**Kick-off: fixed-wing VTOL surveillance drone**

Pipeline, power-line and survey contractors want to inspect a whole corridor in one flight. They start from farm tracks, with no runway, catapult or net. We will build 60 aircraft a year in our own shop, with bought equipment where that makes sense.

What the crews need:

- **Mass:** 80 kg at take-off at most, 48 kg of it empty.
- **Payload:** up to 25 kg. Customers' sensor pods hang under the body and are up to 300 mm deep. They mount on four M6 bolts at 100 x 100 mm and plug into an M12 Y-coded socket with 28 V and Ethernet.
- **Flight:** cruise at 130 km/h, for 8 hours with a 5 kg sensor. Gusts and pull-ups reach 3 g.
- **Take-off and landing:** vertical, from a 6 m square clearing, in wind force 6, with at least 4 minutes of hover per flight. Touchdown at up to 1.2 m/s on firm ground.
- **Transport:** it travels in a van, so no separate piece may be longer than 2.4 m. Two people rig it with hand tools in 30 minutes.
- **Ground safety:** arming and stopping must keep the crew's hands at least 0.4 m from any propeller. If fuel is carried, a spill must drain overboard and must not reach the high-voltage electrics.
- **Climate:** -10 to 40 °C.
- **Chargers:** crews already own field chargers for 89 V nominal lithium strings. Any high-voltage battery on board must suit them.

**Money:** factory cost of no more than 45,000 euros per aircraft, and no more than 80,000 euros of tooling for the whole type. At this volume, tooling will hurt sooner than piece prices.

Layout, materials, processes and suppliers are open. Please come back with a layout, a mass budget and a plain verdict on each point above.

The designer's answer:

## What 80 kg asks for

Hover needs 80 x 9.81 = 785 N. Cruise at 36.1 m/s with a lift-to-drag ratio of 11 and a propeller efficiency of 0.65 (both assumed) needs 785 x 36.1 / (11 x 0.65) = 4.0 kW. The structure is sized for 3 g. A landing at 1.2 m/s brings ½ x 80 x 1.2² = 58 J.

## Two power sources, because hover and cruise differ so much

| Layout | At the brief's limits | Result |
|---|---|---|
| Rotors all the way, on petrol | 13.6 kW x 8 h x 0.45 kg/kWh = 49 kg of fuel | more than the 32 kg left for fuel and payload |
| Wing, all electric | 32 kWh at 0.17 kWh/kg = about 188 kg of packs | out |
| Wing, electric lift rotors, petrol pusher | 14.4 kg of fuel, 8.2 kg of packs | chosen |

Two booms carry the lift rotors and leave the pod's tail free for the pusher. They stand 960 mm from the middle. The pusher's radius of 380 and a lift rotor's of 457 then leave at least 123 mm between the discs.

The tail is an inverted V between the booms. Fins with a separate tailplane would need three moving surfaces. The V needs two, and they share one design with the ailerons, so one set of forming tools serves all four.

The wing has about 2.3 m². At an assumed lift coefficient of 1.2 it carries 80 kg from about 78 km/h, well below cruise, so the rotors can stop early.

## Torque at each axis

| Axis | Needs | Drive gives (rated / peak) |
|---|---|---|
| Four lift rotors | 196 N each; 9 N m at 3,600 rpm | 10 / 20 N m; 315 N at 14 N m |
| Pusher | 4.0 kW at 7,000 rpm = 5.5 N m | 12 / 16 N m |
| Ailerons, ruddervators | 0.25 (assumed) x 800 Pa x 0.086 m² x 0.088 m = 1.5 N m | 4 / 6 N m |
| Throttle, camera pan and tilt | small; not worked out | 0.5 / 1 and 0.2 / 0.4 N m |

The lift motors drive directly, with no gears to service. Two 6003 bearings carry each shaft. The 1.6-fold thrust reserve is there for wind.

## Joints that let it into a van

With fixed booms, the centre section would be over 3 m long. Each boom therefore slides into two bored blocks, and an M5 bolt from above pins and nips it in each. The boom tube is carbon, 50 x 47. A tail load of 270 N m gives about 116 MPa on the net section at the bolt hole.

Each outer wing plugs into the centre spars. At 3 g the wing lifts 3 x 785 / 2.3 = 1,024 N/m². On the outer wing's 0.565 m², centred 0.64 m out, that bends the 44.9 x 40.9 joiner with about 370 N m, or 134 MPa. Beyond the joiner's end, 0.415 m² at 0.514 m bends the 29.4 x 26.6 outer spar with 218 N m. That is 265 MPa if the skins carry nothing.

## Legs and payload

The tray's underside is 423 mm above the ground, so a 300 mm pod keeps 123 mm before the legs spring. The legs are bent steel tubes, 26 x 1, hardened to 48 HRC. They spring instead of needing dampers. I estimate 1,020 MPa at 1.4 m/s, or 1,180 with the lift cut, against a yield of 1,400.

The tray hangs on rubber mounts from a one-piece sheet stirrup. A 1 g side load on a 25 kg pod puts 23 N m on 120 x 3 mm of its sheet, or about 128 MPa.

## Materials that 60 a year can pay for

Hand-laid carbon skins would be lighter, but they take costly moulds and many hours. Sheet formed over simple plugs needs much cheaper tools, at the price of mass.

| Pieces | Material | Process and what it asks |
|---|---|---|
| Hull, wing, boom and tail skins | ABS, 0.5 to 1 mm | thermoformed, routed; split into halves that leave the plug |
| Cowl | flame-retardant polycarbonate | thermoformed |
| Frames, ribs, walls | plywood, 3 to 6 mm | laser-cut; flat, with slots and tabs |
| Fairings, wing tips, hoods | PA12 | powder printed; no tools |
| Spars, boom tubes | carbon fibre | bought tube |
| Legs | 42CrMo4 | bent, hardened |
| Leg blocks; yokes | 7075-T6 | milled; laser-cut |
| Motor bases, bells | 6061-T6 | turned, milled |
| Tray, stirrup, ducts | 5052-H32 | laser-cut, bent |
| Tank | HDPE | rotomoulded |

Sheet this thin would buckle, so 6 mm rigid foam backs every wing and tail skin.

Bought in: engine with starter-generator, motor kits, controllers, servos, gimbal, autopilot, radio, packs and propellers.

## Keeping petrol away from 89 volts

The tank bay lies between a closed frame and the firewall. Lift leads stay ahead of that frame and leave through glands. Only thin leads cross the bay. The starter-generator's would bring 89 V within reach of a spill, so it runs from its regulator to the engine in one unbroken FKM hose, 8 x 6. The engine's harness on the other side has the same hose, so both sides share one gland and one grommet. Fuel-proof sealant closes each hose round its lead at both ends, or it could bring petrol from the engine past the closed frame. Three drains open at its lowest end.

Two 12-cell packs in series give 89 V. Hover takes 13.6 kW at the shafts, or about 165 A with losses. A contactor and a 300 A fuse feed covered bus bars. Each controller then has its own 125 A fuse and 8 mm² leads. Boom, wing and tail leads part at blind-mate plugs, so rigging needs no loose connectors. The fuel hose runs from the tank's top through a pump with a shut-off valve to a firewall union.

## Building and opening it

1. Join the floor, frames and side walls; bond them into the hull.
2. Bolt in the legs; fit the avionics shelf and engine; bond on the deck.
3. Pass the spars through and glue them, working through the open belly. Raise the tank on its cradle.
4. Build the centre wing; plug in the booms, outer wings and tail.
5. Fit the packs, cowl, hatch and propellers.

The tank drops out once the payload tray, the filler, the deck lid, the fuel hose and four bolts are off. Each control servo comes out under a four-screw lid. The packs lie under the nose hatch, behind six screws.

## Check against the brief

The model that follows doesn't have the changes asked for below yet; all of them hold up its release.

| Target | Verdict |
|---|---|
| 48 kg empty | **Missed:** about 55 kg estimated, plus some 3 kg of leads and paint. 10 kg must come out, most of it from frames, fairings and equipment: a mass budget by piece has to show where. Carbon skins can't do it alone, as the formed ones weigh only about 6 kg in all (8.6 m² x 0.68 mm on average x 1.05 g/cm³) |
| 25 kg payload within 80 kg | **Missed:** 58 + 25 = 83 kg before fuel. At 48 kg empty, 7 kg would be left for fuel; failing that, would 22 kg of payload and fuel together do? |
| Pod interface, 300 mm depth | Bolts and socket met: four M6 at 100 x 100, M12 Y-coded. Depth met only at rest: 423 - 300 = 123 mm. How much of that the reworked legs and the rubber mounts use up at touchdown must be measured in the drop tests |
| 130 km/h; 8 h with 5 kg | Speed to be tested; 8 h **missed** on paper: 58 + 14.5 + 5 = 77.5 kg fits, but a full tank of 14.5 kg barely covers the 14.4 kg estimated for propulsion, with nothing for the generator's load or a reserve. That load takes 0.18 kW / 0.7 (assumed efficiency) x 8 h x 0.45 kg/kWh = 0.9 kg, so the tank and its bay must grow by 2 kg of fuel, to 79.5 kg in all. That spares only 1.2 kg of fuel and 0.5 kg of mass, so fuel use in cruise must be measured and the aircraft weighed before the tank's size is fixed |
| 3 g | To be tested by proof load, outer and centre spars first |
| 6 m clearing | It fits: 4.96 m span, 3.84 m long over the discs. Holding position within the 0.52 m left at each wing tip is to be tested |
| Wind force 6 | To be tested |
| 4 min hover | 16 Ah x 0.8 / 165 A = 4.7 min; to be tested |
| 1.2 m/s touchdown | To be tested on the reworked legs |
| Pieces up to 2.4 m | Met: longest is the rear boom, 2.06 m |
| 30 min rigging | To be tested; 26 screws, bolts and pins |
| 0.4 m from propellers | Met: switches under the nose, 0.50 m from the nearest disc in plan |
| Fuel spill | Drains to be tested; the starter's lead, the only one with 89 V in the tank bay, crosses it in an unbroken, fuel-proof hose |
| -10 to 40 °C | Control surfaces have 3 mm of float per end for 1.8 mm of growth; the rest to be tested |
| 89 V chargers | Voltage met: 24 cells in series. A fused lead, which isn't in the model yet, must be added to the aircraft's kit: it plugs into both packs in place of their flight leads and charges them as one string; each pack balances its own cells |
| Cost and tooling | Not costed; formed skins, flat plywood, printed fairings and the shared control surface serve it. Every piece and tool must be priced against the 45,000 and 80,000 euros before release |

Trade-offs I accept, but for the legs, the engine's cooling, the lost rotor and rain:

- The legs spring only if the feet can slide outward, so soft or rough ground is bad for them. Farm tracks are rough, so the legs must be reworked and drop-tested with a foot held, which may add mass.
- On the ground and in hover, only the pusher draws air over the engine. Its cylinder temperatures must be measured there at 40 °C; if they are too high, it needs a fan.
- Losing one of four lift rotors in hover loses the aircraft. On the ground, the autopilot starts the lift rotors only on a radio command; in flight it also starts them by itself, so that it can land when the link is lost. In every hover everyone must be outside a fall zone, which has still to be worked out from height and wind; whether eight smaller rotors fit the mass has to be worked out too.
- The nose window shows only the forward part of the camera's range.
- The lift motors have only bearing shields and varnish against rain. Do the crews fly in it? If so, the motors need better sealing and a spray test, as one failure in hover is enough to crash.

design.py (build123d, millimetres) builds the pieces and their assembly, and ends with product, the parts list, where each made piece names the folder of its shop programs. Its other words: bodies: what moves as one, the first standing still; joins: how the copies of a body hold; joints: a tree, each at 0 in the pose drawn; loops: pins that close a linkage; cables: drawn only; order: each copy with the way it comes from, and how far; show: about six seconds of the product at work; yearly: how many are made in a year; spec: the ratings, loads, sizes and flows of such a product; drives: what moves each axis; tools: tool points with their payload; balances: it walks, flies, swims or balances. Part 1 of 6:

FILE: design.py
"""SkyReach EN-DFF600: twin-boom VTOL surveillance drone. Nose toward -y, port toward +x."""
import math
from bisect import bisect
from functools import cache
from itertools import accumulate

from build123d import *


# ---------------------------------------------------------------- sizes
SIDES = (1, -1)  # port, starboard
SKIN = 0.8
THIN_SKIN = 0.5  # of the outer wings, the tail, the control surfaces and the fairings round the boom tubes
POD_SKIN = 1
LINING, TAPE, LAP = 6, 0.2, 12.5  # rigid foam backs every wing and tail skin, and 25 mm glass tape laps every seam
PROUD, END_PROUD = 0.4, 0.6  # printed fairings are this much thicker than the skins, outward; those at the end of a thin skin
BOND = 0.09  # half the glue line between two half shells
GLUE = 0.1
SEAM = 0.3
PLY, PLY_MID, PLY_THICK = 3, 4, 6
CLEAR = {3: 3.4, 4: 4.5, 5: 5.5, 6: 6.6, 8: 9}
LOW_END, HIGH_END = (Align.CENTER, Align.CENTER, Align.MIN), (Align.CENTER, Align.CENTER, Align.MAX)

# Pod: y, half width, height above the chine, depth below it
CHINE_Z = 788
POD = [(-840, 10, 4, 6), (-832, 40, 11, 26), (-815, 72, 22, 62), (-785, 106, 37, 112), (-735, 138, 58, 160), (-650, 170, 89, 200),
       (-550, 196, 118, 227), (-380, 228, 155, 250), (-200, 250, 190, 262), (0, 258, 218, 265), (150, 258, 230, 264),
       (300, 250, 226, 257), (455, 235, 210, 240), (603, 214, 188, 195), (720, 188, 164, 140), (815, 150, 135, 85)]
POD_FORM, POD_ROWS = {1: (2.55, 0.05), -1: (2.6, 0.05)}, 63  # fullness and lean of the upper and the lower half; sections
NOSE_FRAME_Y, FRONT_FRAME_Y, TANK_FRAME_Y, REAR_FRAME_Y, FIREWALL_Y = -620, -155, 10, 398, 603
WINDOW = [(0, -829), (35, -825), (62, -813), (77, -796), (80, -780), (75, -759), (58, -742), (32, -736), (0, -737)]  # half of its plan
PANE_HALF, PANE_BACK, PANE_TOP, PANE = 92, -722, -16, 1.5
AIR_EXIT_Y, AIR_EXIT = 680, (150, 90)  # in the lee of the belly, for the engine's cooling air
SCOOP, SCOOP_SLOPE, SCOOP_GAP = (73.2, 87, 64), 20, 6  # a sheet ram scoop of 22 cm2 on each cylinder: width, roof, rear edge; it stands clear of the cowl
FOIL, FOIL_YS = 0.4, (650, 808)
DRAIN_XS, DRAIN_Y, DRAIN_D, BAY_VENT = (-88, 0, 88), 26, 8, (520, -40, 14)  # the fuel bay drains and breathes overboard
FLOOR_Z, FLOOR_HALF = -186, 110  # top face, from the chine
WALL_X, WALL_TOP, WALL_BOTTOM, WALL_LAP = 130, 175, -90, -20
KEEL_X, KEEL_RIM, KEEL_WINDOW = 70, 14, 56
SILL_WIDTH, SHELF_Y = 22, (-340, -170)
LUG_YS = (-510, -215, 640, 770)  # screws of the hatch and the cowl
LUG_Z = 12
BROW_SCREW = (148, -178)  # two more screws at the hatch's rear edge
HOOK, HOOK_Y, HOOK_TOE = (16, 12), -790, 7  # the hatch's nose hooks under the sill
NOSE_LIP = (-838, -1, 10)  # a finger's hold to draw the hatch forward: middle and radius
SEAL, SEAL_SQUEEZE = (3.4, 5), 1  # foam strip inside the hatch's edge: thickness and width
LID, LID_GAP, LID_BOSS = 1.6, 0.06, (10, 9)  # service lids lap over the skin, and are screwed to bosses inside it
DECK_LID_Y, DECK_OPENING, DECK_LID, DECK_LID_SCREWS = 500, (164, 130), (196, 154), (180, 110)

# Wing: x, leading edge, trailing edge, height and depth about the chord plane, upper and lower angle of the trailing edge
WING_Z = 877
WEDGE, DROOP = 8.4, 4.4
UP, LOW = WEDGE + DROOP, WEDGE - DROOP
BOOM_X, SADDLE_HALF, STUB_X, TIP_X = 960, 65, 465, 2300
STUB = [(150, -140, 597, 90, 86, 17, 13), (195, -106, 591, 81, 86, 16, 12), (245, -75, 583, 76, 86, 15, 11), (295, -55, 576, 74, 83, 14.5, 10),
        (350, -42, 570, 73, 78, 14, 9), (405, -35, 565, 72, 75, 14, 8.5), (STUB_X, -30, 560, 72, 72, 14, 8)]
WING_TE = 520  # chords
SADDLE_SECTION = (0, WING_TE, 65, 48, UP, LOW)
INNER = [STUB[-1], (BOOM_X - SADDLE_HALF, *SADDLE_SECTION)]
OUTER = [(BOOM_X + SADDLE_HALF, *SADDLE_SECTION), (TIP_X, 225, WING_TE, 40, 12, UP, LOW)]
# Plan of the line on which the upper and the lower stub skin end against the pod
ROOT_TRIM = {1: [(257, -150), (252, -110), (246, -84), (234, -72), (221, -62), (210, -42), (203, -15), (199, 20), (197, 90), (199, 220), (201, 380), (203, 520), (201, 610)],
             -1: [(223, -150), (232, -110), (242, -82), (250, -64), (256, -35), (258, 15), (260, 90), (259, 160), (255, 240), (247, 330), (235, 420), (219, 510), (196, 610)]}
# Upturned tip: x, rise, cant, then its section
WINGLET = [(TIP_X + SEAM, 0, 0, OUTER[1][1:]), (2340, 0, 2, (232, 520, 39, 12, UP, LOW)), (2385, 3, 12, (242, 521, 36, 12, 12, 4)),
           (2426, 16, 36, (262, 523, 29, 11, 10, 4)), (2452, 44, 62, (304, 528, 19, 8, 8, 3.5)), (2466, 84, 76, (368, 536, 13, 6, 7, 3.5)),
           (2473, 115, 80, (432, 544, 8, 4, 6.5, 3.5)), (2475, 128, 81, (478, 546, 4, 3, 6, 3.5))]
SPAR_Z, MAIN_Y, REAR_Y = 889, 150, 296
MAIN_SPAR, REAR_SPAR, JOINER, OUTER_SPAR = (49, 45), (33, 30), (44.9, 40.9), (29.4, 26.6)  # outside and bore; the joiner locates the wing, the rear tube has 0.3 a side
TIP_SOCKET, TIP_WALL = 40, 1.2  # the outer spar runs on into the upturned tip
JOINER_X, OUTER_SPAR_X = (720, 1330), (800, TIP_X + TIP_SOCKET)
POWER_ENTRY, POWER_WAY, SIGNAL_WAY = (-12, 0, 34), (75, 0, 34), (365, 12, 18)  # cable holes from the pod, ahead of the fuel bay, and through the centre wing: y, z, diameter
STUB_RIB_X, INNER_WEBS, ROOT_WEB, MID_WEB = 295, (40, 410), 400, 190  # the foam webs stand on the spars, and at these y
STUB_ANTENNA_X, LAMP_X = 435, 735
ROOT_SCREW = (212, 110)  # holds the upper stub skin's edge to the deck
SEAM_SCREWS, TIE_BOSS = ((390, 75, 1), (435, 130, -1), (505, 75, 1)), (9, 15)  # x, y and side of the screws beside the stub's seam; each holds a boss for the leads' ties
COMPASS, COMPASS_AT = (8, 26, 14), (450, 6)  # on the port seam rib, 0.35 m from the nearest lift lead

# Ailerons and ruddervators are one design, about the middle of its hinge line
FLAP_BAY, FLAP_CHORD, FLAP_NOSE = 468, 88, 12
FLAP_MID, FLAP_END, FLAP_SPIGOT = 24, 8, 8
FLAP_SPAN = FLAP_MID + 2 * (FLAP_BAY + FLAP_END) + 1
FLAP_FLOAT = 3  # at each end; the middle hinge locates the surface, and 50 K lengthen either half by 1.8
FLAP_PITCH = FLAP_SPAN + 2 * FLAP_FLOAT + PLY_MID  # between the middles of the ribs that carry it
SHROUD, WEB_Y, HINGE_D, HINGE_ROD = 6, -15, 4, FLAP_PITCH + PLY_MID
HORN, SERVO_Y, EYE = 28, -60, 5
SERVO, SERVO_SHAFT, SERVO_FACE, SERVO_SEAT, SERVO_EARS, SERVO_FLANGE = (52, 56, 26), 14, 10, 19, 34, 5
SERVO_OPENING, SERVO_LID, SERVO_LID_SCREWS = ((-46, 17.5), (-117, -31)), ((-62, 38), (-144, -24)), ((-54, 30), (-128, -33))  # from and to: toward the servo, aft
AILERON_X = TIP_X - FLAP_PITCH / 2
AILERON_Y, AILERON_Z = WING_TE - FLAP_CHORD * math.cos(math.radians(DROOP)), FLAP_CHORD * math.sin(math.radians(DROOP))

# Booms: y, half width, height above the axis, depth below it
BOOM_Z, BOOM_TUBE = 909, (50, 47)
ROTOR_YS = (-690, 960)
SADDLE_YS = (-80, 156, 484, 800)
FRONT_BOOM = [(-935, 6, 4, 4), (-925, 23, 16, 17), (-900, 41, 30, 32), (-855, 54, 39, 43), (-790, 58, 39, 46), (-690, 53, 37, 47),
              (-600, 46, 38, 49), (-500, 45, 39, 53), (-300, 49, 40, 62), (-150, 52, 41, 69), (SADDLE_YS[0] - SEAM, 52, 41, 69)]
SADDLE = [(SADDLE_YS[0] - 10, 52, 41, 69), (-45, 52, 41, 69), (30, 58, 41, 70), (156, 58, 42, 70), (300, 57, 42, 69), (520, 54, 40, 65),
          (750, 51, 39, 60), (SADDLE_YS[3] + 10, 51, 39, 60)]
CUFF_Y, COLLAR_Y, COLLAR_D, COLLAR_RING, SLEEVE = 1940, 2044, 76, 6, (60, 24)
REAR_BOOM = [(SADDLE_YS[3] + SEAM, 51, 39, 60), (850, 51, 39, 60), (960, 50, 37, 56), (1100, 48, 38, 52), (1500, 43, 39, 44), (1880, 39, 39, 39), (CUFF_Y, 39, 39, 39)]
FRONT_TUBE_Y, REAR_TUBE_Y = (-740, 115), (322, 2372)
FORMER_YS = (-520, SADDLE_YS[3], 1350)
BLOCK_YS, BLOCK, BLOCK_SCREW_Z = (-42, 106, 332, 462), (64, 52, 12), 19
BLOCK_TOP, BLOCK_FOOT, BLOCK_LEAD_IN = 37, -34, 1  # each boom slides into two blocks, and a bolt from above pins and nips it in each
BOX_PLATE, BOX_WAY = 2, (POWER_WAY[0], -38, 34)  # for 270 N m up and 170 N m sideways at the rear boom, and 315 N at a rotor
BOX_YS, BOX_FLOOR_Y = (BLOCK_YS[0] - 8, BLOCK_YS[-1] + 8), BLOCK_YS[2] - 8  # a roof closes the whole box, and a floor its part round the rear boom
BOX_SHEET, BOX_BEND, BOX_FLANGE, BOX_SLOT = 0.8, 1, 16, (42, 13)
BOX_WIDTH, BOX_HALF = BLOCK[0] + 2 * (BOX_PLATE + BOX_SHEET) + GLUE, BLOCK[1] / 2 + GLUE + BOX_SHEET
TAIL_LEAD_WAY, AILERON_LEAD_WAY = (250, 2, 14), (372, -33)  # through the inner plate, and under the box
BOOM_PLUG, BOOM_PLUG_LENGTH, BOOM_SOCKET_LENGTH = (26, 13), 14, 26
MATE_YS = (SADDLE_YS[0], SADDLE_YS[3] - 6)  # where a boom's plug meets its socket
TAIL_MATE = (-11, 8)  # the tail's leads part at the front end of the rear tube, beside its bolt
LOCK_Y, LOCK_X, LOCK, LOCK_SCREW_Y = 228, 21, (22, 40, 28), 14  # wing lock
LOCK_TOP, TANG_D, TANG_GROOVE, TANG_PLAY = 58, 12, (7, 6.4), 0.3
CUFF_SCREW_Y, CUFF_SCREW_TURNS = -68, (-35, 5, 50, 130, 175, 215)

# Lift motor, from the underside of its base
MOTOR_Z = BOOM_Z + 40
MOTOR_D, FLANGE_D, FLANGE, FOOT_D, FOOT = 138, 132, 2, 82, 9
MOTOR_BOLT_X, MOTOR_BOLT_Y = 30.5, 17
COLUMN_D, COLUMN_TOP, STATOR_Z, STACK, STATOR_D = 41, 68, 24, 30, 120
BEARING, BEARING_ZS, SHAFT_D = (17, 35, 10), (5, 58), 17.01  # 6003 2Z C3 on an m5 seat
BEARING_SEATS, WAVE = (34.99, 35.02), (34.4, 29, 0.4, 2)  # the lower ring is held, the upper one slides on a wave washer: outside, bore, strip, fitted height
SKIRT_Z, SHOULDER_Z, CEILING_Z, CROWN_Z, BOSS_Z = 9, 66, 77.5, 80, 87
RING_D, CROWN_D, BOSS_D, SHAFT_HEAD = 135, 112, 56, (22, 3)
BACK_IRON = 3.5  # the steel ring behind the magnets
VENTS, VENT_R, VENT_D, SHOULDER_VENT_R, SHOULDER_VENT_D = 8, 42, 20, 60, 8
PILOT_D, PROP_PCD, PROP_HUB, PROP_PLATE = 15, 40, (60, 18), (56, 3)
CLAMP, CLAMP_EAR, CLAMP_CAP, CLAMP_GAP = (72, 12), 18, 33, 0.5
DUCT, DUCT_Y, DUCT_FLOOR, DUCT_SHEET = (52, 225, 45), 17.5, -81, 0.5
DUCT_SLOT, DUCT_SLOT_Y, DUCT_SLOT_Z = (160, 3), 12, 14  # a vent in each side
# Blade: radius, chord, pitch in degrees, thickness
BLADE = [(16, 40, 0, 14), (45, 44, 9, 13), (85, 68, 19, 11), (135, 90, 20, 9), (200, 88, 15, 7.5), (290, 68, 11, 5.5), (380, 43, 8, 4), (435, 24, 7, 3), (457, 10, 7, 2.4)]
ROTOR_TURNS = (-47, -75, 52, 70)  # port front, port rear, starboard front, starboard rear
ROTOR_HANDS = (-1, 1, 1, -1)  # 1: anticlockwise from above

# Tail: rows as the wing's, with x down the slope from the upper corner
TAIL_SLOPE, TAIL_CORNER_X, TAIL_TE, ELBOW_R = 46, 200, 2620, 110
TAIL_RUN = (BOOM_X - TAIL_CORNER_X) / math.cos(math.radians(TAIL_SLOPE))
TAIL_Z = BOOM_Z + TAIL_RUN * math.sin(math.radians(TAIL_SLOPE))
ELBOW_LEG = ELBOW_R * math.tan(math.radians(TAIL_SLOPE / 2))
TOP_HALF = TAIL_CORNER_X - ELBOW_LEG
TOP_SECTION, ROOT_SECTION = (2295, TAIL_TE, 21, 21, WEDGE, WEDGE), (2185, TAIL_TE, 24, 24, WEDGE, WEDGE)
TOP = [(-TOP_HALF, *TOP_SECTION), (TOP_HALF, *TOP_SECTION)]
TAIL = [(ELBOW_LEG, *TOP_SECTION), (ELBOW_LEG + FLAP_PITCH, *ROOT_SECTION)]
TAIL_STUB = TAIL_RUN - TAIL[1][0]
RUDDER_X, HINGE_Y = ELBOW_LEG + FLAP_PITCH / 2, TAIL_TE - FLAP_CHORD
AILERON_BAY, RUDDER_BAY = (OUTER, AILERON_X, AILERON_Y, -1), (TAIL, RUDDER_X, HINGE_Y, 1)  # port side: panel, middle of the hinge, side of the servo
TAIL_SPAR, TAIL_SPAR_Y, TAIL_SOCKET, TAIL_WAY_Y = (20, 18), 2350, 22, 2405
TAIL_CONE = [(COLLAR_Y + COLLAR_RING + SEAM, 37), (2180, 35), (2350, 31), (2500, 24), (2620, 15), (2685, 8)]
TAIL_SPLIT_Y, TAIL_SCREW_Y = 2375, 2062

# Legs: top end (x, z), then straights with their angles from the vertical, joined by bends
LEG_D, LEG_BEND, TOE, TOE_ANGLE, FOOT_R = 26, 75, 42, 78, 15
LEG_WALL = 1  # a touchdown of 1.4 m/s at 80 kg gives 1020 MPa, or 1180 with the lift cut, against a yield of 1400 at 48 HRC
LEG_BLOCK, LEG_BLOCK_R, LEG_BOLTS, YOKE = (32, 34, 86), 8, (12, 74), 3
LEG_BOLT_D, LEG_BOLT_HOLE, LEG_BOLT_LENGTHS = 8, 8.2, (65, 55)  # grade 12.9, with the plain shank in shear: 10 kN give 200 MPa there and 320 on the block
FRONT_LEG_Y, REAR_LEG_Y = TANK_FRAME_Y - YOKE - (PLY_MID + LEG_BLOCK[1]) / 2, FIREWALL_Y + YOKE + (PLY_MID + LEG_BLOCK[1]) / 2
FRONT_LEG, REAR_LEG = ((139, 678), [], 23), ((57, 699), [(241, 55)], 14.5)
LEG_COLLAR_Z = 493

# Fittings on the pod
MAST_Y, MAST_TOP, MAST_D = -380, 1036, 22
FILLER_Y, POST_X, POST_TOP, POST_BOOT_D = 225, 55, 1066, 26
TRAY, TRAY_Y, TRAY_Z, TRAY_SHEET = (140, 210, 88), -85, -365, 1.5  # z from the chine
ISOLATOR, ISOLATOR_YS, ISOLATOR_Z = (40, 22), (-120, -25), -318
RAIL_SHEET, RAIL_LEG = 3, 36
RAIL_X = TRAY[0] / 2 + ISOLATOR[1]

# Inside the pod, z from the chine
TANK, TANK_Y, TANK_R, TANK_WALL, NECK_D, NECK_TOP = (240, 356, 254), (TANK_FRAME_Y + REAR_FRAME_Y) / 2, 36, 2.5, 50, 238  # with room to swell by 3%
# The tank is strapped on a cradle whose skin is a panel of the belly; with four bolts out, both drop between the side walls
BAY, BELLY = (2 * WALL_X - PLY_MID, REAR_FRAME_Y - TANK_FRAME_Y - PLY_MID), (248, REAR_FRAME_Y - TANK_FRAME_Y)  # between walls and frames; the opening in the hull
CRADLE, CRADLE_EAR, CRADLE_KEY = (BELLY[0] - 4, BAY[1] - 2), 30, 11  # its floor, the length of each corner's ear, and the holes for the bolts and their key
BAY_LUG, BAY_LUG_BOLT = (24, 36), 14  # side and height of a corner's lug; its bolt from wall and frame
CRADLE_BOLTS = (BAY[0] - 2 * BAY_LUG_BOLT, BAY[1] - 2 * BAY_LUG_BOLT)
OUTLET_Y, BOOT_D, BOOT_STRETCH = 330, 58, 0.06  # the pick-up hangs from the tank's top; the neck slides in a boot in the deck
TANK_STRAP_YS, PACK_STRAP_YS, STRAP = (TANK_Y - 95, TANK_Y + 95), (-535, -445), (25, 1.5)
PACK, PACK_Y = (90, 200, 120), -490
BACKUP, BACKUP_AT, BACKUP_SOCKET_Y = (72, 108, 46), (56, -312), 36
ENGINE_Z, ENGINE_BOLTS, ENGINE_MOUNT = 55, (100, 88), (25, 20)
ENGINE_Y = FIREWALL_Y + PLY_MID / 2 + ENGINE_MOUNT[1]
PUSHER_Y, PUSHER_HUB = 250, (60, 28)  # from the engine's back plate
THROTTLE_Y, THROTTLE_Z, THROTTLE_AXIS = 58, 44, 24
GIMBAL_Y, GIMBAL_Z = -700, -92
RAIL_Y, RAIL_BOLT = sum(ISOLATOR_YS) / 2, (76, 45)
BUS_Y, BUS_BASE, BUS_BAR, BUS_PITCH = -208, (104, 84, 14), (98, 16, 3), (20, 30)  # three rows: the fused outlets, the positive bar, the negative bar
MAIN_LEAD, BRANCH_LEAD, FUSE_BLADE = 12, 6, (41, 12, 0.8)  # silicone leads of 35 and of 8 mm2
AVIONICS_Y, AVIONICS_PLATE, DAMPER, DAMPER_PITCH = -245, (112, 92, 1.5), (12, 15), (92, 72)
BOARD, BOARD_R, BOARD_AT, BOARD_PITCH = (110, 150, 1.6), 3, (145, -250), (100, 140)  # on dampers, like the autopilot
SWITCH, SWITCH_XS, SWITCH_Y = (13, 8, 16), (-38, 0, 38), -420  # master, arming, ignition: under the nose, half a metre from the nearest propeller
LOOM_AT, FLOOR_WAY = (74, -245), (-5, -300)
FIREWALL_WAYS, FIREWALL_WAY_D, UNION_AT, PANEL_D = ((104, 55), (-104, 55)), 12, (-46, 131), 12
AFT_KEEL_X, AFT_KEEL_TABS, WALL_TABS = 78, ((-120, -70), (20, 80)), ((-150, -110), (-10, 70))  # four webs take the rear legs' drag and the thrust off the firewall
# The tank frame is a closed wall between the electrics and the fuel bay. The lift leads stay ahead of it, and leave by glands in the side walls and the deck;
# only thin, fused leads pass it. Each gland lists the place across, the height and the diameter of its leads.
GLAND_D, GLAND_LENGTH, POWER_RISER_X, POST_WAY = 34, 16, 70, (FILLER_Y, 105, 8)
ENGINE_HOSE = 8  # outside of the FKM hose, 6 bore, that keeps fuel off each of the engine's two leads
POWER_LEADS = {"front red": (4.2, 4.2, BRANCH_LEAD), "front black": (4.2, -4.2, BRANCH_LEAD), "rear red": (-4.2, 4.2, BRANCH_LEAD), "rear black": (-4.2, -4.2, BRANCH_LEAD),
               "front signal": (11, 0, 3), "rear signal": (-11, 0, 3), "stub antenna": (0, 11.5, 2.5), "whip antenna": (-8, -8, 2.5), "lamp": (0, -11.5, 4)}
SIGNAL_GLAND_AT, SIGNAL_LEADS = (168, 48), {"aileron": (8, 2, 4), "ruddervator": (-8, 6, 4), "tail antenna": (-1, 11, 2), "compass or pump": (0, 1, 3), "engine": (0, -8, ENGINE_HOSE),
                                            "satellite antenna": (-9, -4, 2.5)}
LOOM_D, LOOM_LEADS = 24, {"contactor": (-4, -4, 4), "backup": (4, -4, 4), "arming": (-4, 4, 3), "ignition": (4, 4, 3)}  # gripped in the shelf, beside the board
TEE_NUT = {3: (4.2, 9), 4: (5.5, 13)}  # barrel and flange
# Bought boxes: size, and where the middle of the base lies on the plate that carries it; two M4 screws hold each by its ears
EAR = (12, 16, 3)
FLOOR_BOXES = {"Contactor": ((48, 72, 56), (-52, -305))}
SHELF_BOXES = {"Radio": ((62, 112, 28), (-135, -250))}
BULKHEAD_BOXES = {"Generator regulator": ((72, 54, 30), (0, -70)), "Engine control unit": ((112, 66, 28), (0, 15))}
FIREWALL_BOXES = {"Fuel pump": ((92, 34, 36), (0, ENGINE_Z))}
AUTOPILOT, AUTOPILOT_SCREWS = (46, 84, 30), [(0, s * 32) for s in SIDES]

# Sockets on the power board, from its middle
SOCKET_X, SOCKET_TOP, SOCKET_PITCH = 26, 62, 11
SOCKET_ROWS = [*((f"port {name}", f"starboard {name}") for name in ("aileron", "ruddervator", "front motor", "rear motor", "lamp")),
               ("engine", "radio"), ("ignition", "gimbal"), ("payload", "contactor"), (None, "arming")]
SOCKETS = {**{name: (s * SOCKET_X, SOCKET_TOP - k * SOCKET_PITCH) for k, row in enumerate(SOCKET_ROWS) for s, name in zip(SIDES, row) if name},
           "signals": (0, -28), "autopilot": (0, -37), "generator": (30, -68), "backup": (-30, -68)}


# ---------------------------------------------------------------- curves and bodies
def sin(angle):
    return math.sin(math.radians(angle))


def cos(angle):
    return math.cos(math.radians(angle))


def between(rows, x):
    """The row at x, on straight lines between the rows."""
    k = min(max(bisect([r[0] for r in rows], x), 1), len(rows) - 1)
    a, b = rows[k - 1], rows[k]
    return tuple(p + (q - p) * (x - a[0]) / (b[0] - a[0]) for p, q in zip(a, b))


def even(rows, count):
    """Rows at even steps, on curves that pass through the given ones and never overshoot them."""
    steps = [math.hypot(b[0] - a[0], max(abs(v - u) for u, v in zip(a[1:], b[1:]))) for a, b in zip(rows, rows[1:])]
    rates = [[(v - u) / h for u, v in zip(a, b)] for a, b, h in zip(rows, rows[1:], steps)]
    slopes = [rates[0], *([2 * p * q / (p + q) if p * q > 0 else 0 for p, q in zip(a, b)] for a, b in zip(rates, rates[1:])), rates[-1]]
    run, out = [0, *accumulate(steps)], []
    for i in range(count):
        s = i * run[-1] / (count - 1)
        k = min(bisect(run, s), len(steps)) - 1
        t, h = (s - run[k]) / steps[k], steps[k]
        out.append(tuple((1 + 2 * t) * (1 - t) ** 2 * a + t * (1 - t) ** 2 * h * p + t * t * (3 - 2 * t) * b + t * t * (t - 1) * h * q
                         for a, b, p, q in zip(rows[k], rows[k + 1], slopes[k], slopes[k + 1])))
    return out


def inside(rows, wall):
    """The rows (y, sizes across) that lie one wall further in; a closed nose moves back by the wall."""
    out = []
    for k, row in enumerate(rows):
        a, b = rows[max(k - 1, 0)], rows[min(k + 1, len(rows) - 1)]
        slopes = [(v - u) / (b[0] - a[0]) for u, v in zip(a[1:], b[1:])]
        steep = max(sum(slopes) / len(slopes), 0)
        back = wall * steep / math.hypot(1, steep)
        out.append((row[0] + back, *(size - wall * math.hypot(1, s) + s * back for size, s in zip(row[1:], slopes))))
    return out


@cache
def unit_arch(fullness, lean):
    turns = [k * 180 / 400 for k in range(401)]
    rise = [abs(sin(t)) ** (2 / fullness) if 0 < t < 180 else 0 for t in turns]
    fine = [((1 - lean * r) * math.copysign(abs(cos(t)) ** (2 / fullness), cos(t)), r) for t, r in zip(turns, rise)]
    run = [0, *accumulate(math.dist(a, b) for a, b in zip(fine, fine[1:]))]
    return [between([(s, *p) for s, p in zip(run, fine)], run[-1] * k / 12)[1:] for k in range(13)], run[-1] / 12


def arch(y, half, high, fullness=2, lean=0):
    """Half a section across Y, from +x over the crown (or under the keel) to -x."""
    points, step = unit_arch(fullness, lean)
    ways = [Vector(-lean * half, 0, way * high) * step for way in (1, -1)]
    return Edge.make_spline([Vector(half * u, y, high * v) for u, v in points], ways, parameters=list(range(13)), scale=False)


def closed(*edges):
    """The wire of these edges, with straight lines across the gaps between them."""
    links = [Edge.make_line(a @ 1, b @ 0) for a, b in zip(edges, edges[1:] + edges[:1]) if (a @ 1 - b @ 0).length > 1e-6]
    return Wire([*edges, *links])


def half_rows(rows, side, wall, count):
    return inside([(r[0], r[1], r[2 if side > 0 else 3]) for r in even(rows, count)], wall)


def half_body(rows, side, wall=0, form=(2, 0), count=40):
    """The solid above (side 1) or below the parting plane, along Y."""
    return Solid.make_loft([closed(arch(y, half, side * high, *form)) for y, half, high in half_rows(rows, side, wall, count)])


@cache
def pod_body(side, wall=0):
    return half_body(POD, side, wall, POD_FORM[side], POD_ROWS)


def oval(y, half, high, deep):
    return Wire([arch(y, half, high), arch(y, half, -deep)])


def boom_row(rows, y, wall):
    return between(inside(even(rows, 200), wall), y)


def slab(y0, y1, z0=-500, z1=500):
    return Solid.make_box(1000, y1 - y0, z1 - z0, Plane((-500, y0, z0)))


def pod_spot(side, start, way, wall=0):
    """Point and outward normal where a line from start leaves the pod."""
    skin = pod_body(side, wall).faces().sort_by(SortBy.AREA)[-1]
    point, normal = max(skin.find_intersection_points(Axis(start, way)), key=lambda hit: hit[0].dot(Vector(way)))
    return point, normal * math.copysign(1, normal.dot(Vector(way)))


def pod_keel(x, y):
    """The height of the hull's underside."""
    return pod_spot(-1, (x, y, 0), (0, 0, -1))[0].Z


def surface(le, te, high, angle, wall, short=0):
    """One side of an aerofoil in the XY plane, X along the chord; high is negative for the underside."""
    side, chord, slope = math.copysign(1, high), te - le, math.tan(math.radians(angle))
    top, crest, knee = abs(high) - wall, le + 0.3 * chord, te - min(110, 0.38 * chord)
    level = lambda y: (te - y) * slope - wall / cos(angle)
    end, run = te - (short or wall / sin(angle)), knee - crest
    at = lambda y, z: Vector(y, side * z)
    return [Edge.make_bezier(at(le + wall, 0), at(le + wall, 0.55 * top), at(le + 0.12 * chord + wall / 2, top), at(crest, top)),
            Edge.make_bezier(at(crest, top), at(crest + 0.4 * run, top), at(knee - 0.3 * run, level(knee - 0.3 * run)), at(knee, level(knee))),
            Edge.make_line(at(knee, level(knee)), at(end, level(end)))]


def aerofoil(section, wall, blunt):
    """The closed outline one wall inside the section; it ends where it is blunt thick."""
    le, te, high, deep, up, low = section
    short = (wall / cos(up) + wall / cos(low) + blunt) / (math.tan(math.radians(up)) + math.tan(math.radians(low)))
    upper, lower = surface(le, te, high, up, wall, short), surface(le, te, -deep, low, wall, short)
    return Wire([*upper, Edge.make_line(upper[2] @ 1, lower[2] @ 1), *lower[::-1]])


def side_of(row, side):
    return row[1], row[2], row[3] if side > 0 else -row[4], row[5] if side > 0 else row[6]


def skin_section(row, side, walls):
    outer, inner = (surface(*side_of(row, side), wall) for wall in walls)
    rims = [Edge.make_line(outer[2] @ 1, inner[2] @ 1), Edge.make_line(inner[0] @ 0, outer[0] @ 0)]
    return Plane.YZ.offset(row[0]) * Wire([*outer, rims[0], *inner[::-1], rims[1]])


def less_seams(rows):
    return [between(rows, rows[0][0] + SEAM), *rows[1:-1], between(rows, rows[-1][0] - SEAM)]


def panel_skin(rows, side, walls=(0, SKIN)):
    """The upper or lower skin of a panel, less half a seam at each end."""
    return Solid.make_loft([skin_section(row, side, walls) for row in less_seams(rows)], ruled=len(rows) == 2)


def panel_inside(rows, wall):
    """What lies deeper in a panel than the wall."""
    return Solid.make_loft([Plane.YZ.offset(row[0]) * aerofoil(row[1:], wall, 3) for row in less_seams(rows)], ruled=len(rows) == 2)


def panel_core(section, x0, x1, wall, blunt):
    return Solid.extrude(Face(Plane.YZ.offset(x0) * aerofoil(section, wall, blunt)), (x1 - x0, 0, 0))


def mirrored(piece, plane=Plane.YZ):
    with BuildPart() as part:
        add(piece.mirror(plane))
    return part.part


def bore(start, way, d, depth):
    return Solid.make_cylinder(d / 2, depth, Plane(start, z_dir=way))


def corners(pitch, at=(0, 0)):
    return [(at[0] + s * pitch[0] / 2, at[1] + k * pitch[1] / 2) for s in SIDES for k in SIDES]


def toward(point, way):
    """The place at point whose z points that way."""
    return Plane(point, z_dir=way).location


def leg_path(leg):
    """The leg's centre line in its own XZ plane: (start, length, angle) of each straight; the foot cap rests on the floor."""
    (x, z), knees, slant = leg
    straights = []
    for (length, angle), after in zip([*knees, (None, slant), (TOE, TOE_ANGLE)], [*(a for _, a in knees[1:]), *[slant] * bool(knees), TOE_ANGLE, TOE_ANGLE]):
        across, down = LEG_BEND * abs(cos(angle) - cos(after)), LEG_BEND * abs(sin(after) - sin(angle))
        length = length or (z - down - TOE * cos(TOE_ANGLE) - FOOT_R) / cos(angle)
        straights.append((Vector(x, 0, z), length, angle))
        x, z = x + length * sin(angle) + across, z - length * cos(angle) - down
    return straights


def down_leg(angle):
    return Vector(sin(angle), 0, -cos(angle))


# ---------------------------------------------------------------- pod shells
@cache
def pod_shell(side):
    return pod_body(side) - pod_body(side, POD_SKIN) - slab(POD[-1][0] - 2, POD[-1][0] + 9)


def window_plan():
    return Wire([Edge.make_spline([Vector(x, y) for x, y in WINDOW] + [Vector(-x, y) for x, y in WINDOW[-2:0:-1]], periodic=True)])


def leg_holes():
    """Start, way, diameter and depth of the four holes that the legs leave the hull by."""
    holes = []
    for leg, y in ((FRONT_LEG, FRONT_LEG_Y), (REAR_LEG, REAR_LEG_Y)):
        top, _, angle = leg_path(leg)[0]
        start, way = top + down_leg(angle) * 150, -down_leg(angle)
        holes += [(Vector(s * start.X, y, start.Z - CHINE_Z), Vector(s * way.X, 0, way.Z), LEG_D + 3, 85) for s in SIDES]
    return holes


def belly_hole(x, y, d):
    point, normal = pod_spot(-1, (x, y, 0), (0, 0, -1))
    return point + normal, -normal, d, 4 + d / 3


def switch_holes():
    return [belly_hole(x, SWITCH_Y, 6.5) for x in SWITCH_XS]


def payload_socket_hole():
    return belly_hole(0, TRAY_Y, PANEL_D + 0.2)


def belly_holes():
    """The drains, and the ways to the cradle's bolts."""
    keys = [(Vector(x, y, pod_keel(x, y) - 4), Vector(0, 0, 1), CRADLE_KEY, 12) for x, y in corners(CRADLE_BOLTS, (0, TANK_Y))]
    return [belly_hole(x, DRAIN_Y, DRAIN_D) for x in DRAIN_XS] + keys


def front_hull_holes():
    return [*leg_holes()[:2], *switch_holes(), payload_socket_hole()]


def rear_hull_holes():
    y, z, d = BAY_VENT
    return leg_holes()[2:] + [(point + normal, -normal, d, 9) for s in SIDES for point, normal in [pod_spot(-1, (0, y, z), (s, 0, 0))]]


def front_hull_openings():
    slots = [("slot for a payload rail", Pos(s * (RAIL_X + RAIL_SHEET / 2), y) * SlotOverall(RAIL_LEG + 12, 10, rotation=90)) for s in SIDES for y in ISOLATOR_YS]
    return [("camera window", Face(window_plan())), *slots]


def belly_plan(gap):
    """The opening under the tank, which runs out at the rear hull's front edge."""
    return Pos(0, TANK_Y - 20) * RectangleRounded(BELLY[0] - 2 * gap, BELLY[1] + 40 - 2 * gap, 5 - gap)


def rear_hull_openings():
    return [("exit for the cooling air", Pos(0, AIR_EXIT_Y) * RectangleRounded(*AIR_EXIT, 20)), ("opening for the tank", belly_plan(0))]


def hull(ys, openings, holes):
    plans = [plan for _, plan in openings]
    with BuildPart() as part:
        add(pod_shell(-1) & slab(*ys, z1=-BOND))
        with BuildSketch():
            add(plans)
        extrude(amount=-300, mode=Mode.SUBTRACT)
        add([bore(*hole) for hole in holes], mode=Mode.SUBTRACT)
    return part.part


@cache
def make_front_hull():
    return hull((POD[0][0] - 5, TANK_FRAME_Y - BOND), front_hull_openings(), front_hull_holes())


@cache
def make_rear_hull():
    return hull((TANK_FRAME_Y + BOND, POD[-1][0] + 5), rear_hull_openings(), rear_hull_holes())


@cache
def make_belly_panel():
    plan = belly_plan(SEAM)
    with BuildPart() as part:
        extrude(plan, amount=-300)
        add(pod_shell(-1) & slab(TANK_FRAME_Y + SEAM, REAR_FRAME_Y + 5), mode=Mode.INTERSECT)
        add([bore(*hole) for hole in belly_holes()], mode=Mode.SUBTRACT)
    return part.part


def make_hull_foil():
    """Lines the hull under the cylinders and the muffler."""
    exit_plan = Pos(0, AIR_EXIT_Y) * RectangleRounded(AIR_EXIT[0] + 2, AIR_EXIT[1] + 2, 21)
    with BuildPart() as part:
        add(pod_body(-1, POD_SKIN + TAPE_GLUE) & slab(*FOIL_YS, z1=-2 * PLY))
        add(pod_body(-1, POD_SKIN + TAPE_GLUE + FOIL), mode=Mode.SUBTRACT)
        extrude(exit_plan, amount=-300, mode=Mode.SUBTRACT)
    return part.part


@cache
def make_nose_window():
    with BuildPart() as part:
        add(pod_body(-1, POD_SKIN + GLUE) & Solid.make_box(2 * PANE_HALF, 200, 300, Plane((-PANE_HALF, PANE_BACK - 200, PANE_TOP - 300))))
        add(pod_body(-1, POD_SKIN + GLUE + PANE), mode=Mode.SUBTRACT)
    return part.part


@cache
def cover_screws():
    """Point and outward normal of each screw of the hatch, then of the cowl."""
    return [pod_spot(1, (0, y, LUG_Z), (s, 0, 0)) for y in LUG_YS for s in SIDES]


@cache
def mast_seat():
    return pod_spot(1, (0, MAST_Y, 0), (0, 0, 1))


@cache
def brow_screws():
    return [pod_spot(1, (s * BROW_SCREW[0], BROW_SCREW[1], 0), (0, 0, 1)) for s in SIDES]


def mast_holes():
    point, normal = mast_seat()
    along = Vector(1, 0, 0).cross(normal)
    return [(point + along * k * 19, normal, d) for k, d in ((-1, CLEAR[3]), (0, 9), (1, CLEAR[3]))]


def hatch_holes():
    """Point, outward normal and diameter."""
    return [(*spot, CLEAR[4]) for spot in cover_screws()[:4] + brow_screws()] + mast_holes()


def cowl_holes():
    return [(*spot, CLEAR[4]) for spot in cover_screws()[4:]]


@cache
def deck_lid_screws():
    return [pod_spot(1, (x, y, 0), (0, 0, 1)) for x, y in corners(DECK_LID_SCREWS, (0, DECK_LID_Y))]


def deck_opening():
    """The plan of the way to the fuel pump and the tank's pick-up."""
    return Pos(0, DECK_LID_Y) * RectangleRounded(*DECK_OPENING, 20)


def deck_holes():
    wing = WING_Z - CHINE_Z
    across = [(MAIN_Y, SPAR_Z - CHINE_Z, MAIN_SPAR[0] + 1), (REAR_Y, SPAR_Z - CHINE_Z, REAR_SPAR[0] + 1), *((y, wing + z, d) for y, z, d in (POWER_ENTRY, SIGNAL_WAY))]
    holes = [(pod_spot(1, (0, y, z), (s, 0, 0))[0], Vector(s, 0, 0), d) for y, z, d in across for s in SIDES]
    holes += [(*spot, CLEAR[3]) for spot in deck_lid_screws()]
    return holes + [(pod_spot(1, (x, FILLER_Y, 0), (0, 0, 1))[0], Vector(0, 0, 1), d) for x, d in ((-POST_X, POST_BOOT_D), (0, BOOT_D), (POST_X, POST_BOOT_D))]


def cover(y0, y1, gap, holes):
    with BuildPart() as part:
        add(pod_shell(1) & slab(y0 + SEAM, y1 - SEAM, gap))
        add([bore(point + way * (d / 2 + 3), -way, d, d + 6) for point, way, d in holes], mode=Mode.SUBTRACT)
    return part.part


@cache
def make_nose_hatch():
    return cover(POD[0][0] - 5, FRONT_FRAME_Y, SEAM, hatch_holes())


@cache
def make_deck():
    opening = deck_opening()
    with BuildPart() as part:
        add(cover(FRONT_FRAME_Y, FIREWALL_Y, BOND, deck_holes()))
        extrude(opening, amount=300, mode=Mode.SUBTRACT)
    return part.part


def screw_holes(spots):
    return [bore(point + way * 4, -way, CLEAR[3], 8) for point, way in spots]


def make_deck_lid():
    with BuildPart() as part:
        with BuildSketch():
            with Locations((0, DECK_LID_Y)):
                RectangleRounded(*DECK_LID, 20)
        extrude(amount=300)
        add(pod_body(1, -LID_GAP - LID), mode=Mode.INTERSECT)
        add([pod_body(1, -LID_GAP), slab(DECK_LID_Y - 100, DECK_LID_Y + 100, z1=20), *screw_holes(deck_lid_screws())], mode=Mode.SUBTRACT)
    return part.part


def make_lid_boss():
    with BuildPart() as part:
        Cylinder(LID_BOSS[0] / 2, LID_BOSS[1], align=LOW_END)
        Hole(1.15)
    return part.part


def cowl_openings():
    middle = HEAD_X + 2 * BAFFLE_SHEET - SCOOP[0] / 2
    plan = RectangleRounded(SCOOP[0] + 2 * SCOOP_GAP, BAFFLE[0] + 2 * SCOOP_GAP, SCOOP_GAP + 2)
    return [("opening for an air scoop", Pos(s * middle, ENGINE_Y + CYLINDER_Y + s * STAGGER) * plan) for s in SIDES]


@cache
def make_cowl():
    """Flame-retardant polycarbonate, good for 125 C; the air over the baffles reaches about 90 after landing."""
    plans = [plan for _, plan in cowl_openings()]
    with BuildPart() as part:
        add(cover(FIREWALL_Y, POD[-1][0] + 5, SEAM, cowl_holes()))
        with BuildSketch():
            add(plans)
        extrude(amount=300, mode=Mode.SUBTRACT)
    return part.part


def make_hatch_seal():
    """Along the sill and over the front frame."""
    rear = FRONT_FRAME_Y - PLY_MID / 2
    with BuildPart() as part:
        add(pod_body(1, POD_SKIN - SEAL_SQUEEZE) & slab(POD[0][0] - 5, rear, 0.02))
        add([pod_body(1, POD_SKIN - SEAL_SQUEEZE + SEAL[0]), slab(POD[0][0] - 9, rear - SEAL[1], SEAL[1])], mode=Mode.SUBTRACT)
    return part.part


def make_hatch_hook():
    """The hatch is set down a little ahead of its place and pushed aft."""
    front, back, under = HOOK_Y - HOOK[1] / 2, HOOK_Y + HOOK[1] / 2, -PLY - 0.2
    with BuildPart() as part:
        with BuildSketch(Plane.YZ):
            Polygon((front, under - 4), (back + HOOK_TOE, under - 4), (back + HOOK_TOE, under - 1.5), (back + 3, under), (back, under), (back, 12), (back + 8, 24),
                    (back + 8, 60), (front - 4, 60), (front - 4, 18), (front, 12), align=None)
        extrude(amount=HOOK[0] / 2, both=True)
        add(pod_body(1, POD_SKIN + LID_GAP) + slab(front - 10, back + 20, -20, 1), mode=Mode.INTERSECT)
    return part.part


def make_nose_lip():
    y, z, radius = NOSE_LIP
    with BuildPart() as part:
        with Locations((0, y, z)):
            Sphere(radius)
        add([pod_body(1, -LID_GAP), slab(POD[0][0] - SEAM - 0.2, y + radius, z1=1)], mode=Mode.SUBTRACT)
    return part.part


# ---------------------------------------------------------------- wing skins
STUB_ROWS = even(STUB, 16)


def root_trim(side):
    """The plan of what is routed off a stub skin."""
    line = [Vector(*p) for p in ROOT_TRIM[side]]
    return closed(Edge.make_spline(line), Edge.make_line((100, line[-1].Y, 0), (100, line[0].Y, 0)))


def crest(rows, x, side):
    row = between(rows, x)
    return Vector(x, row[1] + 0.3 * (row[2] - row[1]), side_of(row, side)[2])


def stub_antenna_seat():
    line = Axis(crest(STUB_ROWS, STUB_ANTENNA_X, 1), (0, 0, 1))
    return max((point for point, _ in panel_skin(STUB_ROWS, 1).find_intersection_points(line)), key=lambda point: point.Z) + (0, 0, 0.05)


@cache
def root_screw_seat():
    """Point and outward normal on the port upper stub skin."""
    point, normal = max(panel_skin(STUB_ROWS, 1).find_intersection_points(Axis((*ROOT_SCREW, 0), (0, 0, 1))), key=lambda hit: hit[0].Z)
    return point, normal * math.copysign(1, normal.Z)


@cache
def seam_screws(stub, sides=SIDES):
    """Points and outward normals on the port stub, or on the inner wing."""
    hits = [(side, max(panel_skin(STUB_ROWS if stub else INNER, side).find_intersection_points(Axis((x, y, 0), (0, 0, 1))), key=lambda hit: side * hit[0].Z))
            for x, y, side in SEAM_SCREWS if (x < STUB_X) == stub and side in sides]
    return [(point, normal * math.copysign(1, side * normal.Z)) for side, (point, normal) in hits]


def make_tie_boss():
    d, high = TIE_BOSS
    with BuildPart() as part:
        Cylinder(d / 2, high, align=LOW_END)
        Cylinder(1.15, high - 5, align=LOW_END, mode=Mode.SUBTRACT)
        with Locations((0, 0, high - 2.7)):
            Box(d, 4, 1.8, mode=Mode.SUBTRACT)
    return part.part


def make_root_block_port():
    """Stands on the deck, under the screw at the stub skin's edge."""
    point, normal = root_screw_seat()
    top = point + (0, 0, WING_Z - CHINE_Z + BOND) - normal * (SKIN + LID_GAP)
    with BuildPart() as part:
        add(bore(top, -normal, 10, 30))
        add([pod_body(1, -LID_GAP), bore(top, -normal, 2.3, 10)], mode=Mode.SUBTRACT)
    return part.part


def make_root_block_starboard():
    return mirrored(make_root_block_port())


@cache
def stub_skin(side):
    with BuildPart() as part:
        add(panel_skin(STUB_ROWS, side))
        extrude(Face(root_trim(side)), amount=120, both=True, mode=Mode.SUBTRACT)
        add(screw_holes(seam_screws(True, (side,))), mode=Mode.SUBTRACT)
        if side > 0:
            add([bore(crest(STUB_ROWS, STUB_ANTENNA_X, 1) + (0, 0, 5), (0, 0, -1), 6.5, 10), *screw_holes([root_screw_seat()])], mode=Mode.SUBTRACT)
    return part.part


def lamp_seat():
    """Point and outward normal under the port inner wing."""
    a, b = crest(INNER, LAMP_X, -1), crest(INNER, LAMP_X + 1, -1)
    return a, Vector(b.Z - a.Z, 0, -1).normalized()


@cache
def inner_skin(side):
    with BuildPart() as part:
        add(panel_skin(INNER, side))
        if side < 0:
            point, way = lamp_seat()
            add(bore(point + way * 5, -way, 6.5, 10), mode=Mode.SUBTRACT)
        else:
            add(screw_holes(seam_screws(False)), mode=Mode.SUBTRACT)
    return part.part


def aileron_notch():
    """The plan of the aileron's gap in an outer skin."""
    with BuildSketch() as plan:
        with Locations((AILERON_X - FLAP_PITCH / 2 + PLY_MID / 2, AILERON_Y - SHROUD)):
            RectangleRounded(FLAP_PITCH + 40, 140, 5, align=Align.MIN)
    return plan.sketch


def arm_slot(bay):
    """The plan of the slot for a servo arm and its pushrod."""
    with BuildSketch() as plan:
        with Locations((bay[1], bay[2] + SERVO_Y + 23)):
            SlotOverall(100, 19, rotation=90)
    return plan.sketch


def bay_plan(bay, xs, ys):
    _, x, y, way = bay
    with BuildSketch() as plan:
        with Locations((x + way * sum(xs) / 2, y + sum(ys) / 2)):
            RectangleRounded(xs[1] - xs[0], ys[1] - ys[0], 5)
    return plan.sketch


def servo_opening(bay):
    """The plan of the opening that the servo comes out by."""
    return arm_slot(bay) + bay_plan(bay, *SERVO_OPENING)


def servo_lid_screws(bay):
    """Points and outward normals on the panel's underside."""
    rows, x, y, way = bay
    skin, (xs, ys) = panel_skin(rows, -1), SERVO_LID_SCREWS
    hits = [min(skin.find_intersection_points(Axis((x + way * u, y + v, 0), (0, 0, -1))), key=lambda hit: hit[0].Z) for u in xs for v in ys]
    return [(point, normal * -math.copysign(1, normal.Z)) for point, normal in hits]


def servo_lid(bay):
    with BuildPart() as part:
        extrude(bay_plan(bay, *SERVO_LID), amount=-80)
        add(panel_skin(bay[0], -1, (-LID_GAP - LID, -LID_GAP)), mode=Mode.INTERSECT)
        extrude(arm_slot(bay), amount=-80, mode=Mode.SUBTRACT)
        add(screw_holes(servo_lid_screws(bay)), mode=Mode.SUBTRACT)
    return part.part


def make_aileron_lid_port():
    return servo_lid(AILERON_BAY)


def make_aileron_lid_starboard():
    return mirrored(servo_lid(AILERON_BAY))


def make_ruddervator_lid_port():
    return servo_lid(RUDDER_BAY)


def make_ruddervator_lid_starboard():
    return mirrored(servo_lid(RUDDER_BAY))


@cache
def outer_skin(side):
    with BuildPart() as part:
        add(panel_skin(OUTER, side, (0, THIN_SKIN)))
        extrude(aileron_notch(), amount=80, both=True, mode=Mode.SUBTRACT)
        if side < 0:
            extrude(servo_opening(AILERON_BAY), amount=-80, mode=Mode.SUBTRACT)
            add(screw_holes(servo_lid_screws(AILERON_BAY)), mode=Mode.SUBTRACT)
    return part.part


def make_stub_upper_port():
    return stub_skin(1)


def make_stub_lower_port():
    return stub_skin(-1)


def make_stub_upper_starboard():
    return mirrored(stub_skin(1))


def make_stub_lower_starboard():
    return mirrored(stub_skin(-1))


def make_inner_upper_port():
    return inner_skin(1)


def make_inner_lower_port():
    return inner_skin(-1)


def make_inner_upper_starboard():
    return mirrored(inner_skin(1))


def make_inner_lower_starboard():
    return mirrored(inner_skin(-1))


def make_outer_upper_port():
    return outer_skin(1)


def make_outer_lower_port():
    return outer_skin(-1)


def make_outer_upper_starboard():
    return mirrored(outer_skin(1))


def make_outer_lower_starboard():
    return mirrored(outer_skin(-1))


def winglet_loft(rows, walls, blunt):
    planes = [Plane((x, 0, z), x_dir=(0, 1, 0), z_dir=(cos(cant), 0, sin(cant))) for x, z, cant, *_ in rows]
    return Solid.make_loft([plane * aerofoil(row[3:], wall, blunt) for plane, row, wall in zip(planes, rows, walls)])

@cache
def make_wing_tip_port():
    """The wall thickens past the rib, most where the leading edge sweeps back. Its end wall is glued flat on the rib, and its socket on the spar."""
    rows = even([(x, z, cant, *section) for x, z, cant, section in WINGLET], 30)
    hollow = [(x, z, cant, le + cant / 20, *rest) for x, z, cant, le, *rest in rows[:-6]]
    face = Vector(TIP_X + (PLY_MID + GLUE) / 2, REAR_Y, SPAR_Z - WING_Z)
    with BuildPart() as frame:
        with BuildSketch(Plane.YZ.shift_origin((0, face.Y, face.Z)).offset(face.X)):
            Rectangle(600, 200)
            for y, d in ((-40, 20), (36, 24), (66, 22), (94, 18)):
                with Locations((y, 0)):
                    Circle(d / 2, mode=Mode.SUBTRACT)
        extrude(amount=TIP_WALL)
        with BuildSketch(Plane.YZ.shift_origin((0, face.Y, face.Z)).offset(face.X)):
            Circle(OUTER_SPAR[0] / 2 + GLUE + TIP_WALL)
            Rectangle(TIP_WALL, 200)
        extrude(amount=TIP_SOCKET)
    with BuildPart() as part:
        add(winglet_loft(rows, [-END_PROUD] * len(rows), 1.2))
        add(winglet_loft(hollow, [min(THIN_SKIN - GLUE / 2 + k * GLUE, SKIN + PROUD - END_PROUD) for k in range(len(hollow))], 1) - frame.part, mode=Mode.SUBTRACT)
        add(bore(face - (1, 0, 0), (1, 0, 0), OUTER_SPAR[0] + 2 * GLUE, TIP_SOCKET + 2), mode=Mode.SUBTRACT)
    return part.part


def make_wing_tip_starboard():
    return mirrored(make_wing_tip_port())


# ---------------------------------------------------------------- ailerons and ruddervators
def flap_side(wall, blunt=0):
    """Nose arc and flat of the upper side, in the XY plane."""
    angle = math.degrees(math.asin(FLAP_NOSE / FLAP_CHORD))
    r = FLAP_NOSE - wall
    shoulder = Vector(r * sin(angle), r * cos(angle))
    end = Vector((r - blunt / 2 * cos(angle)) / sin(angle), blunt / 2)
    return [Edge.make_three_point_arc((-r, 0), (-r * cos(45), r * sin(45)), shoulder), Edge.make_line(shoulder, end)]


def flap_outline(wall, blunt):
    upper = flap_side(wall, blunt)
    lower = [edge.mirror(Plane.XZ) for edge in upper]
    return Face(Wire([*upper, Edge.make_line(upper[1] @ 1, lower[1] @ 1), *lower[::-1]]))


@cache
def make_flap_skin():
    outer, inner = flap_side(0), flap_side(THIN_SKIN)
    with BuildPart() as part:
        with BuildSketch(Plane.YZ):
            add(Face(Wire([*outer, Edge.make_line(outer[1] @ 1, inner[1] @ 1), *inner[::-1], Edge.make_line(inner[0] @ 0, outer[0] @ 0)])))
        extrude(amount=FLAP_BAY / 2, both=True)
    return part.part


# ---------------------------------------------------------------- booms
def motor_cutout(y, side):
    """The plan of the opening for the motor's clamps above, or below for the controller's duct and the motor's bolts."""
    with BuildSketch() as plan:
        if side > 0:
            with Locations((0, y)):
                RectangleRounded(CLAMP[0] + 4, 2 * MOTOR_BOLT_Y + CLAMP[1] + 4, 5)
        else:
            with Locations((0, y + DUCT_Y)):
                RectangleRounded(DUCT[0] + 3, DUCT[1] + 6, 5)
            with Locations(*[(0, y + s * MOTOR_BOLT_Y) for s in SIDES]):
                SlotOverall(2 * MOTOR_BOLT_X + 10, 10)
    return plan.sketch


def boom_skin(rows, side, motor_y):
    rows = [(y, half, high - BOND, deep - BOND) for y, half, high, deep in rows]
    with BuildPart() as part:
        with Locations((0, 0, side * BOND)):
            add(half_body(rows, side))
            add(half_body(rows, side, THIN_SKIN), mode=Mode.SUBTRACT)
        extrude(motor_cutout(motor_y, side), amount=side * 80, mode=Mode.SUBTRACT)
    return part.part


@cache
def make_front_boom_upper():
    return boom_skin(FRONT_BOOM, 1, ROTOR_YS[0])


@cache
def make_front_boom_lower():
    return boom_skin(FRONT_BOOM, -1, ROTOR_YS[0])


@cache
def make_rear_boom_upper():
    return boom_skin(REAR_BOOM, 1, ROTOR_YS[1])


@cache
def make_rear_boom_lower():
    return boom_skin(REAR_BOOM, -1, ROTOR_YS[1])


def cuff_screws():
    """Point and outward normal of the screws round the front of a saddle."""
    _, half, high, deep = SADDLE[0]
    spots = []
    for turn in CUFF_SCREW_TURNS:
        rise = high if sin(turn) > 0 else deep
        normal = Vector(cos(turn) / half, 0, sin(turn) / rise).normalized()
        spots.append((Vector(half * cos(turn), CUFF_SCREW_Y, rise * sin(turn)) + normal * PROUD, normal))
    return spots


def saddle_body(wall, blunt, half):
    boom = Solid.make_loft([oval(*row) for row in inside(even(SADDLE, 28), wall)])
    return boom + panel_core(SADDLE_SECTION, -half, half, wall - BOND / 2, blunt).translate((0, 0, WING_Z - BOOM_Z))


@cache
def saddle_shell():
    """The fairing in which a boom crosses the wing, with a seat for the rear boom's former."""
    seat = Solid.extrude(Face(oval(SADDLE_YS[3] - PLY_THICK, *(size - THIN_SKIN for size in SADDLE[-1][1:]))), (0, 30, 0))
    return saddle_body(-PROUD, 1.2, SADDLE_HALF - SEAM) - saddle_body(SKIN, 1, SADDLE_HALF + 5) - seat


WHIP_AT = Vector(0, 135, WING_Z - BOOM_Z - SADDLE_SECTION[3])


def saddle_front(**zs):
    """It parts in the wing's chord plane."""
    with BuildPart() as part:
        add(saddle_shell() & slab(SADDLE_YS[0], SADDLE_YS[1] - GLUE / 2, **zs))
        add([bore(point + way * 2, -way, 3.2, 6) for point, way in cuff_screws()], mode=Mode.SUBTRACT)
    return part.part


def bolt_ways(ys):
    """For the heads of the bolts that hold a boom."""
    return [bore((0, y, BLOCK_TOP - 5), (0, 0, 1), 9.5, 20) for y in ys]


@cache
def make_saddle_brow():
    with BuildPart() as part:
        add(saddle_front(z0=WING_Z - BOOM_Z + GLUE / 2))
        add(bolt_ways(BLOCK_YS[:2]), mode=Mode.SUBTRACT)
    return part.part


@cache
def make_saddle_chin():
    with BuildPart() as part:
        add(saddle_front(z1=WING_Z - BOOM_Z - GLUE / 2))
        add(bore(WHIP_AT - (0, 0, 2), (0, 0, 1), 12, 10))
        add(bore(WHIP_AT - (0, 0, 2), (0, 0, 1), 5.2, 10), mode=Mode.SUBTRACT)
    return part.part


@cache
def saddle_middle():
    """The lower and the upper cover between the front and the rear part."""
    return (saddle_shell() & slab(SADDLE_YS[1] + GLUE / 2, SADDLE_YS[2] - GLUE / 2)).solids().sort_by(Axis.Z)


@cache
def make_saddle_bottom():
    with BuildPart() as part:
        add(saddle_middle()[0])
    return part.part


@cache
def make_saddle_top_port():
    with BuildPart() as part:
        add(saddle_middle()[1])
        add(bore((LOCK_X, LOCK_Y, 20), (0, 0, 1), 10.6, 30), mode=Mode.SUBTRACT)  # steadies the lock pin
        add(bolt_ways(BLOCK_YS[2:]), mode=Mode.SUBTRACT)
    return part.part


def make_saddle_top_starboard():
    return mirrored(make_saddle_top_port())


@cache
def make_saddle_back():
    with BuildPart() as part:
        add(saddle_shell() & slab(SADDLE_YS[2] + GLUE / 2, SADDLE_YS[3], z0=GLUE / 2))
    return part.part


@cache
def make_saddle_keel():
    with BuildPart() as part:
        add(saddle_shell() & slab(SADDLE_YS[2] + GLUE / 2, SADDLE_YS[3], z1=-GLUE / 2))
    return part.part


def make_saddle_band():
    """Laps the seam behind the box, where the rear boom bends the fairing with it."""
    seam, lap = SADDLE_YS[2], LAP - 0.5
    sleeve = lambda wall: Solid.make_loft([oval(y, *boom_row(SADDLE, max(y, seam), wall)[1:]) for y in (seam - lap, seam, seam + lap)], ruled=True)
    with BuildPart() as part:
        add(sleeve(SKIN + GLUE))
        add(sleeve(SKIN + GLUE + 1.2), mode=Mode.SUBTRACT)
    return part.part


def make_rear_cuff():
    start, end, hub = REAR_BOOM[-1][1], COLLAR_D / 2 - 0.5, BOOM_TUBE[0] / 2 + GLUE
    spigot, y0, y1 = start - THIN_SKIN - GLUE / 2, CUFF_Y + SEAM, COLLAR_Y - GLUE
    with BuildPart() as part:
        with BuildSketch():
            Polygon((hub, y0 - 12), (spigot, y0 - 12), (spigot, y0), (start, y0), (end, y1), (end - 2.5, y1), (end - 1.2, y1 - 4), (start - 1.2, y0 + 4),
                    (spigot - 1.2, y0 + 1), (spigot - 1.2, y0 - 10.5), (hub + 1.5, y0 - 10.5), (hub + 1.5, y0 - 2), (hub, y0 - 2), align=None)
        revolve(axis=Axis.Y)
    return part.part


# ---------------------------------------------------------------- tail
TAIL_FEED = crest(TAIL, TAIL[1][0] - 22, -1)  # where the antenna's lead enters


@cache
def tail_skin(side):
    with BuildPart() as part:
        add(panel_skin(TAIL, side, (0, THIN_SKIN)))
        split(bisect_by=Plane.XZ.offset(SHROUD - HINGE_Y), keep=Keep.TOP)
        if side < 0:
            extrude(servo_opening(RUDDER_BAY), amount=-40, mode=Mode.SUBTRACT)
            add([bore(TAIL_FEED - (0, 0, 5), (0, 0, 1), 6.5, 10), *screw_holes(servo_lid_screws(RUDDER_BAY))], mode=Mode.SUBTRACT)
    return part.part


def make_tail_outer_port():
    return tail_skin(1)


def make_tail_inner_port():
    return tail_skin(-1)


def make_tail_outer_starboard():
    return mirrored(tail_skin(1))


def make_tail_inner_starboard():
    return mirrored(tail_skin(-1))


def make_tail_top_skin():
    with BuildPart() as part:
        add(panel_skin(TOP, 1, (0, THIN_SKIN)))
    return part.part
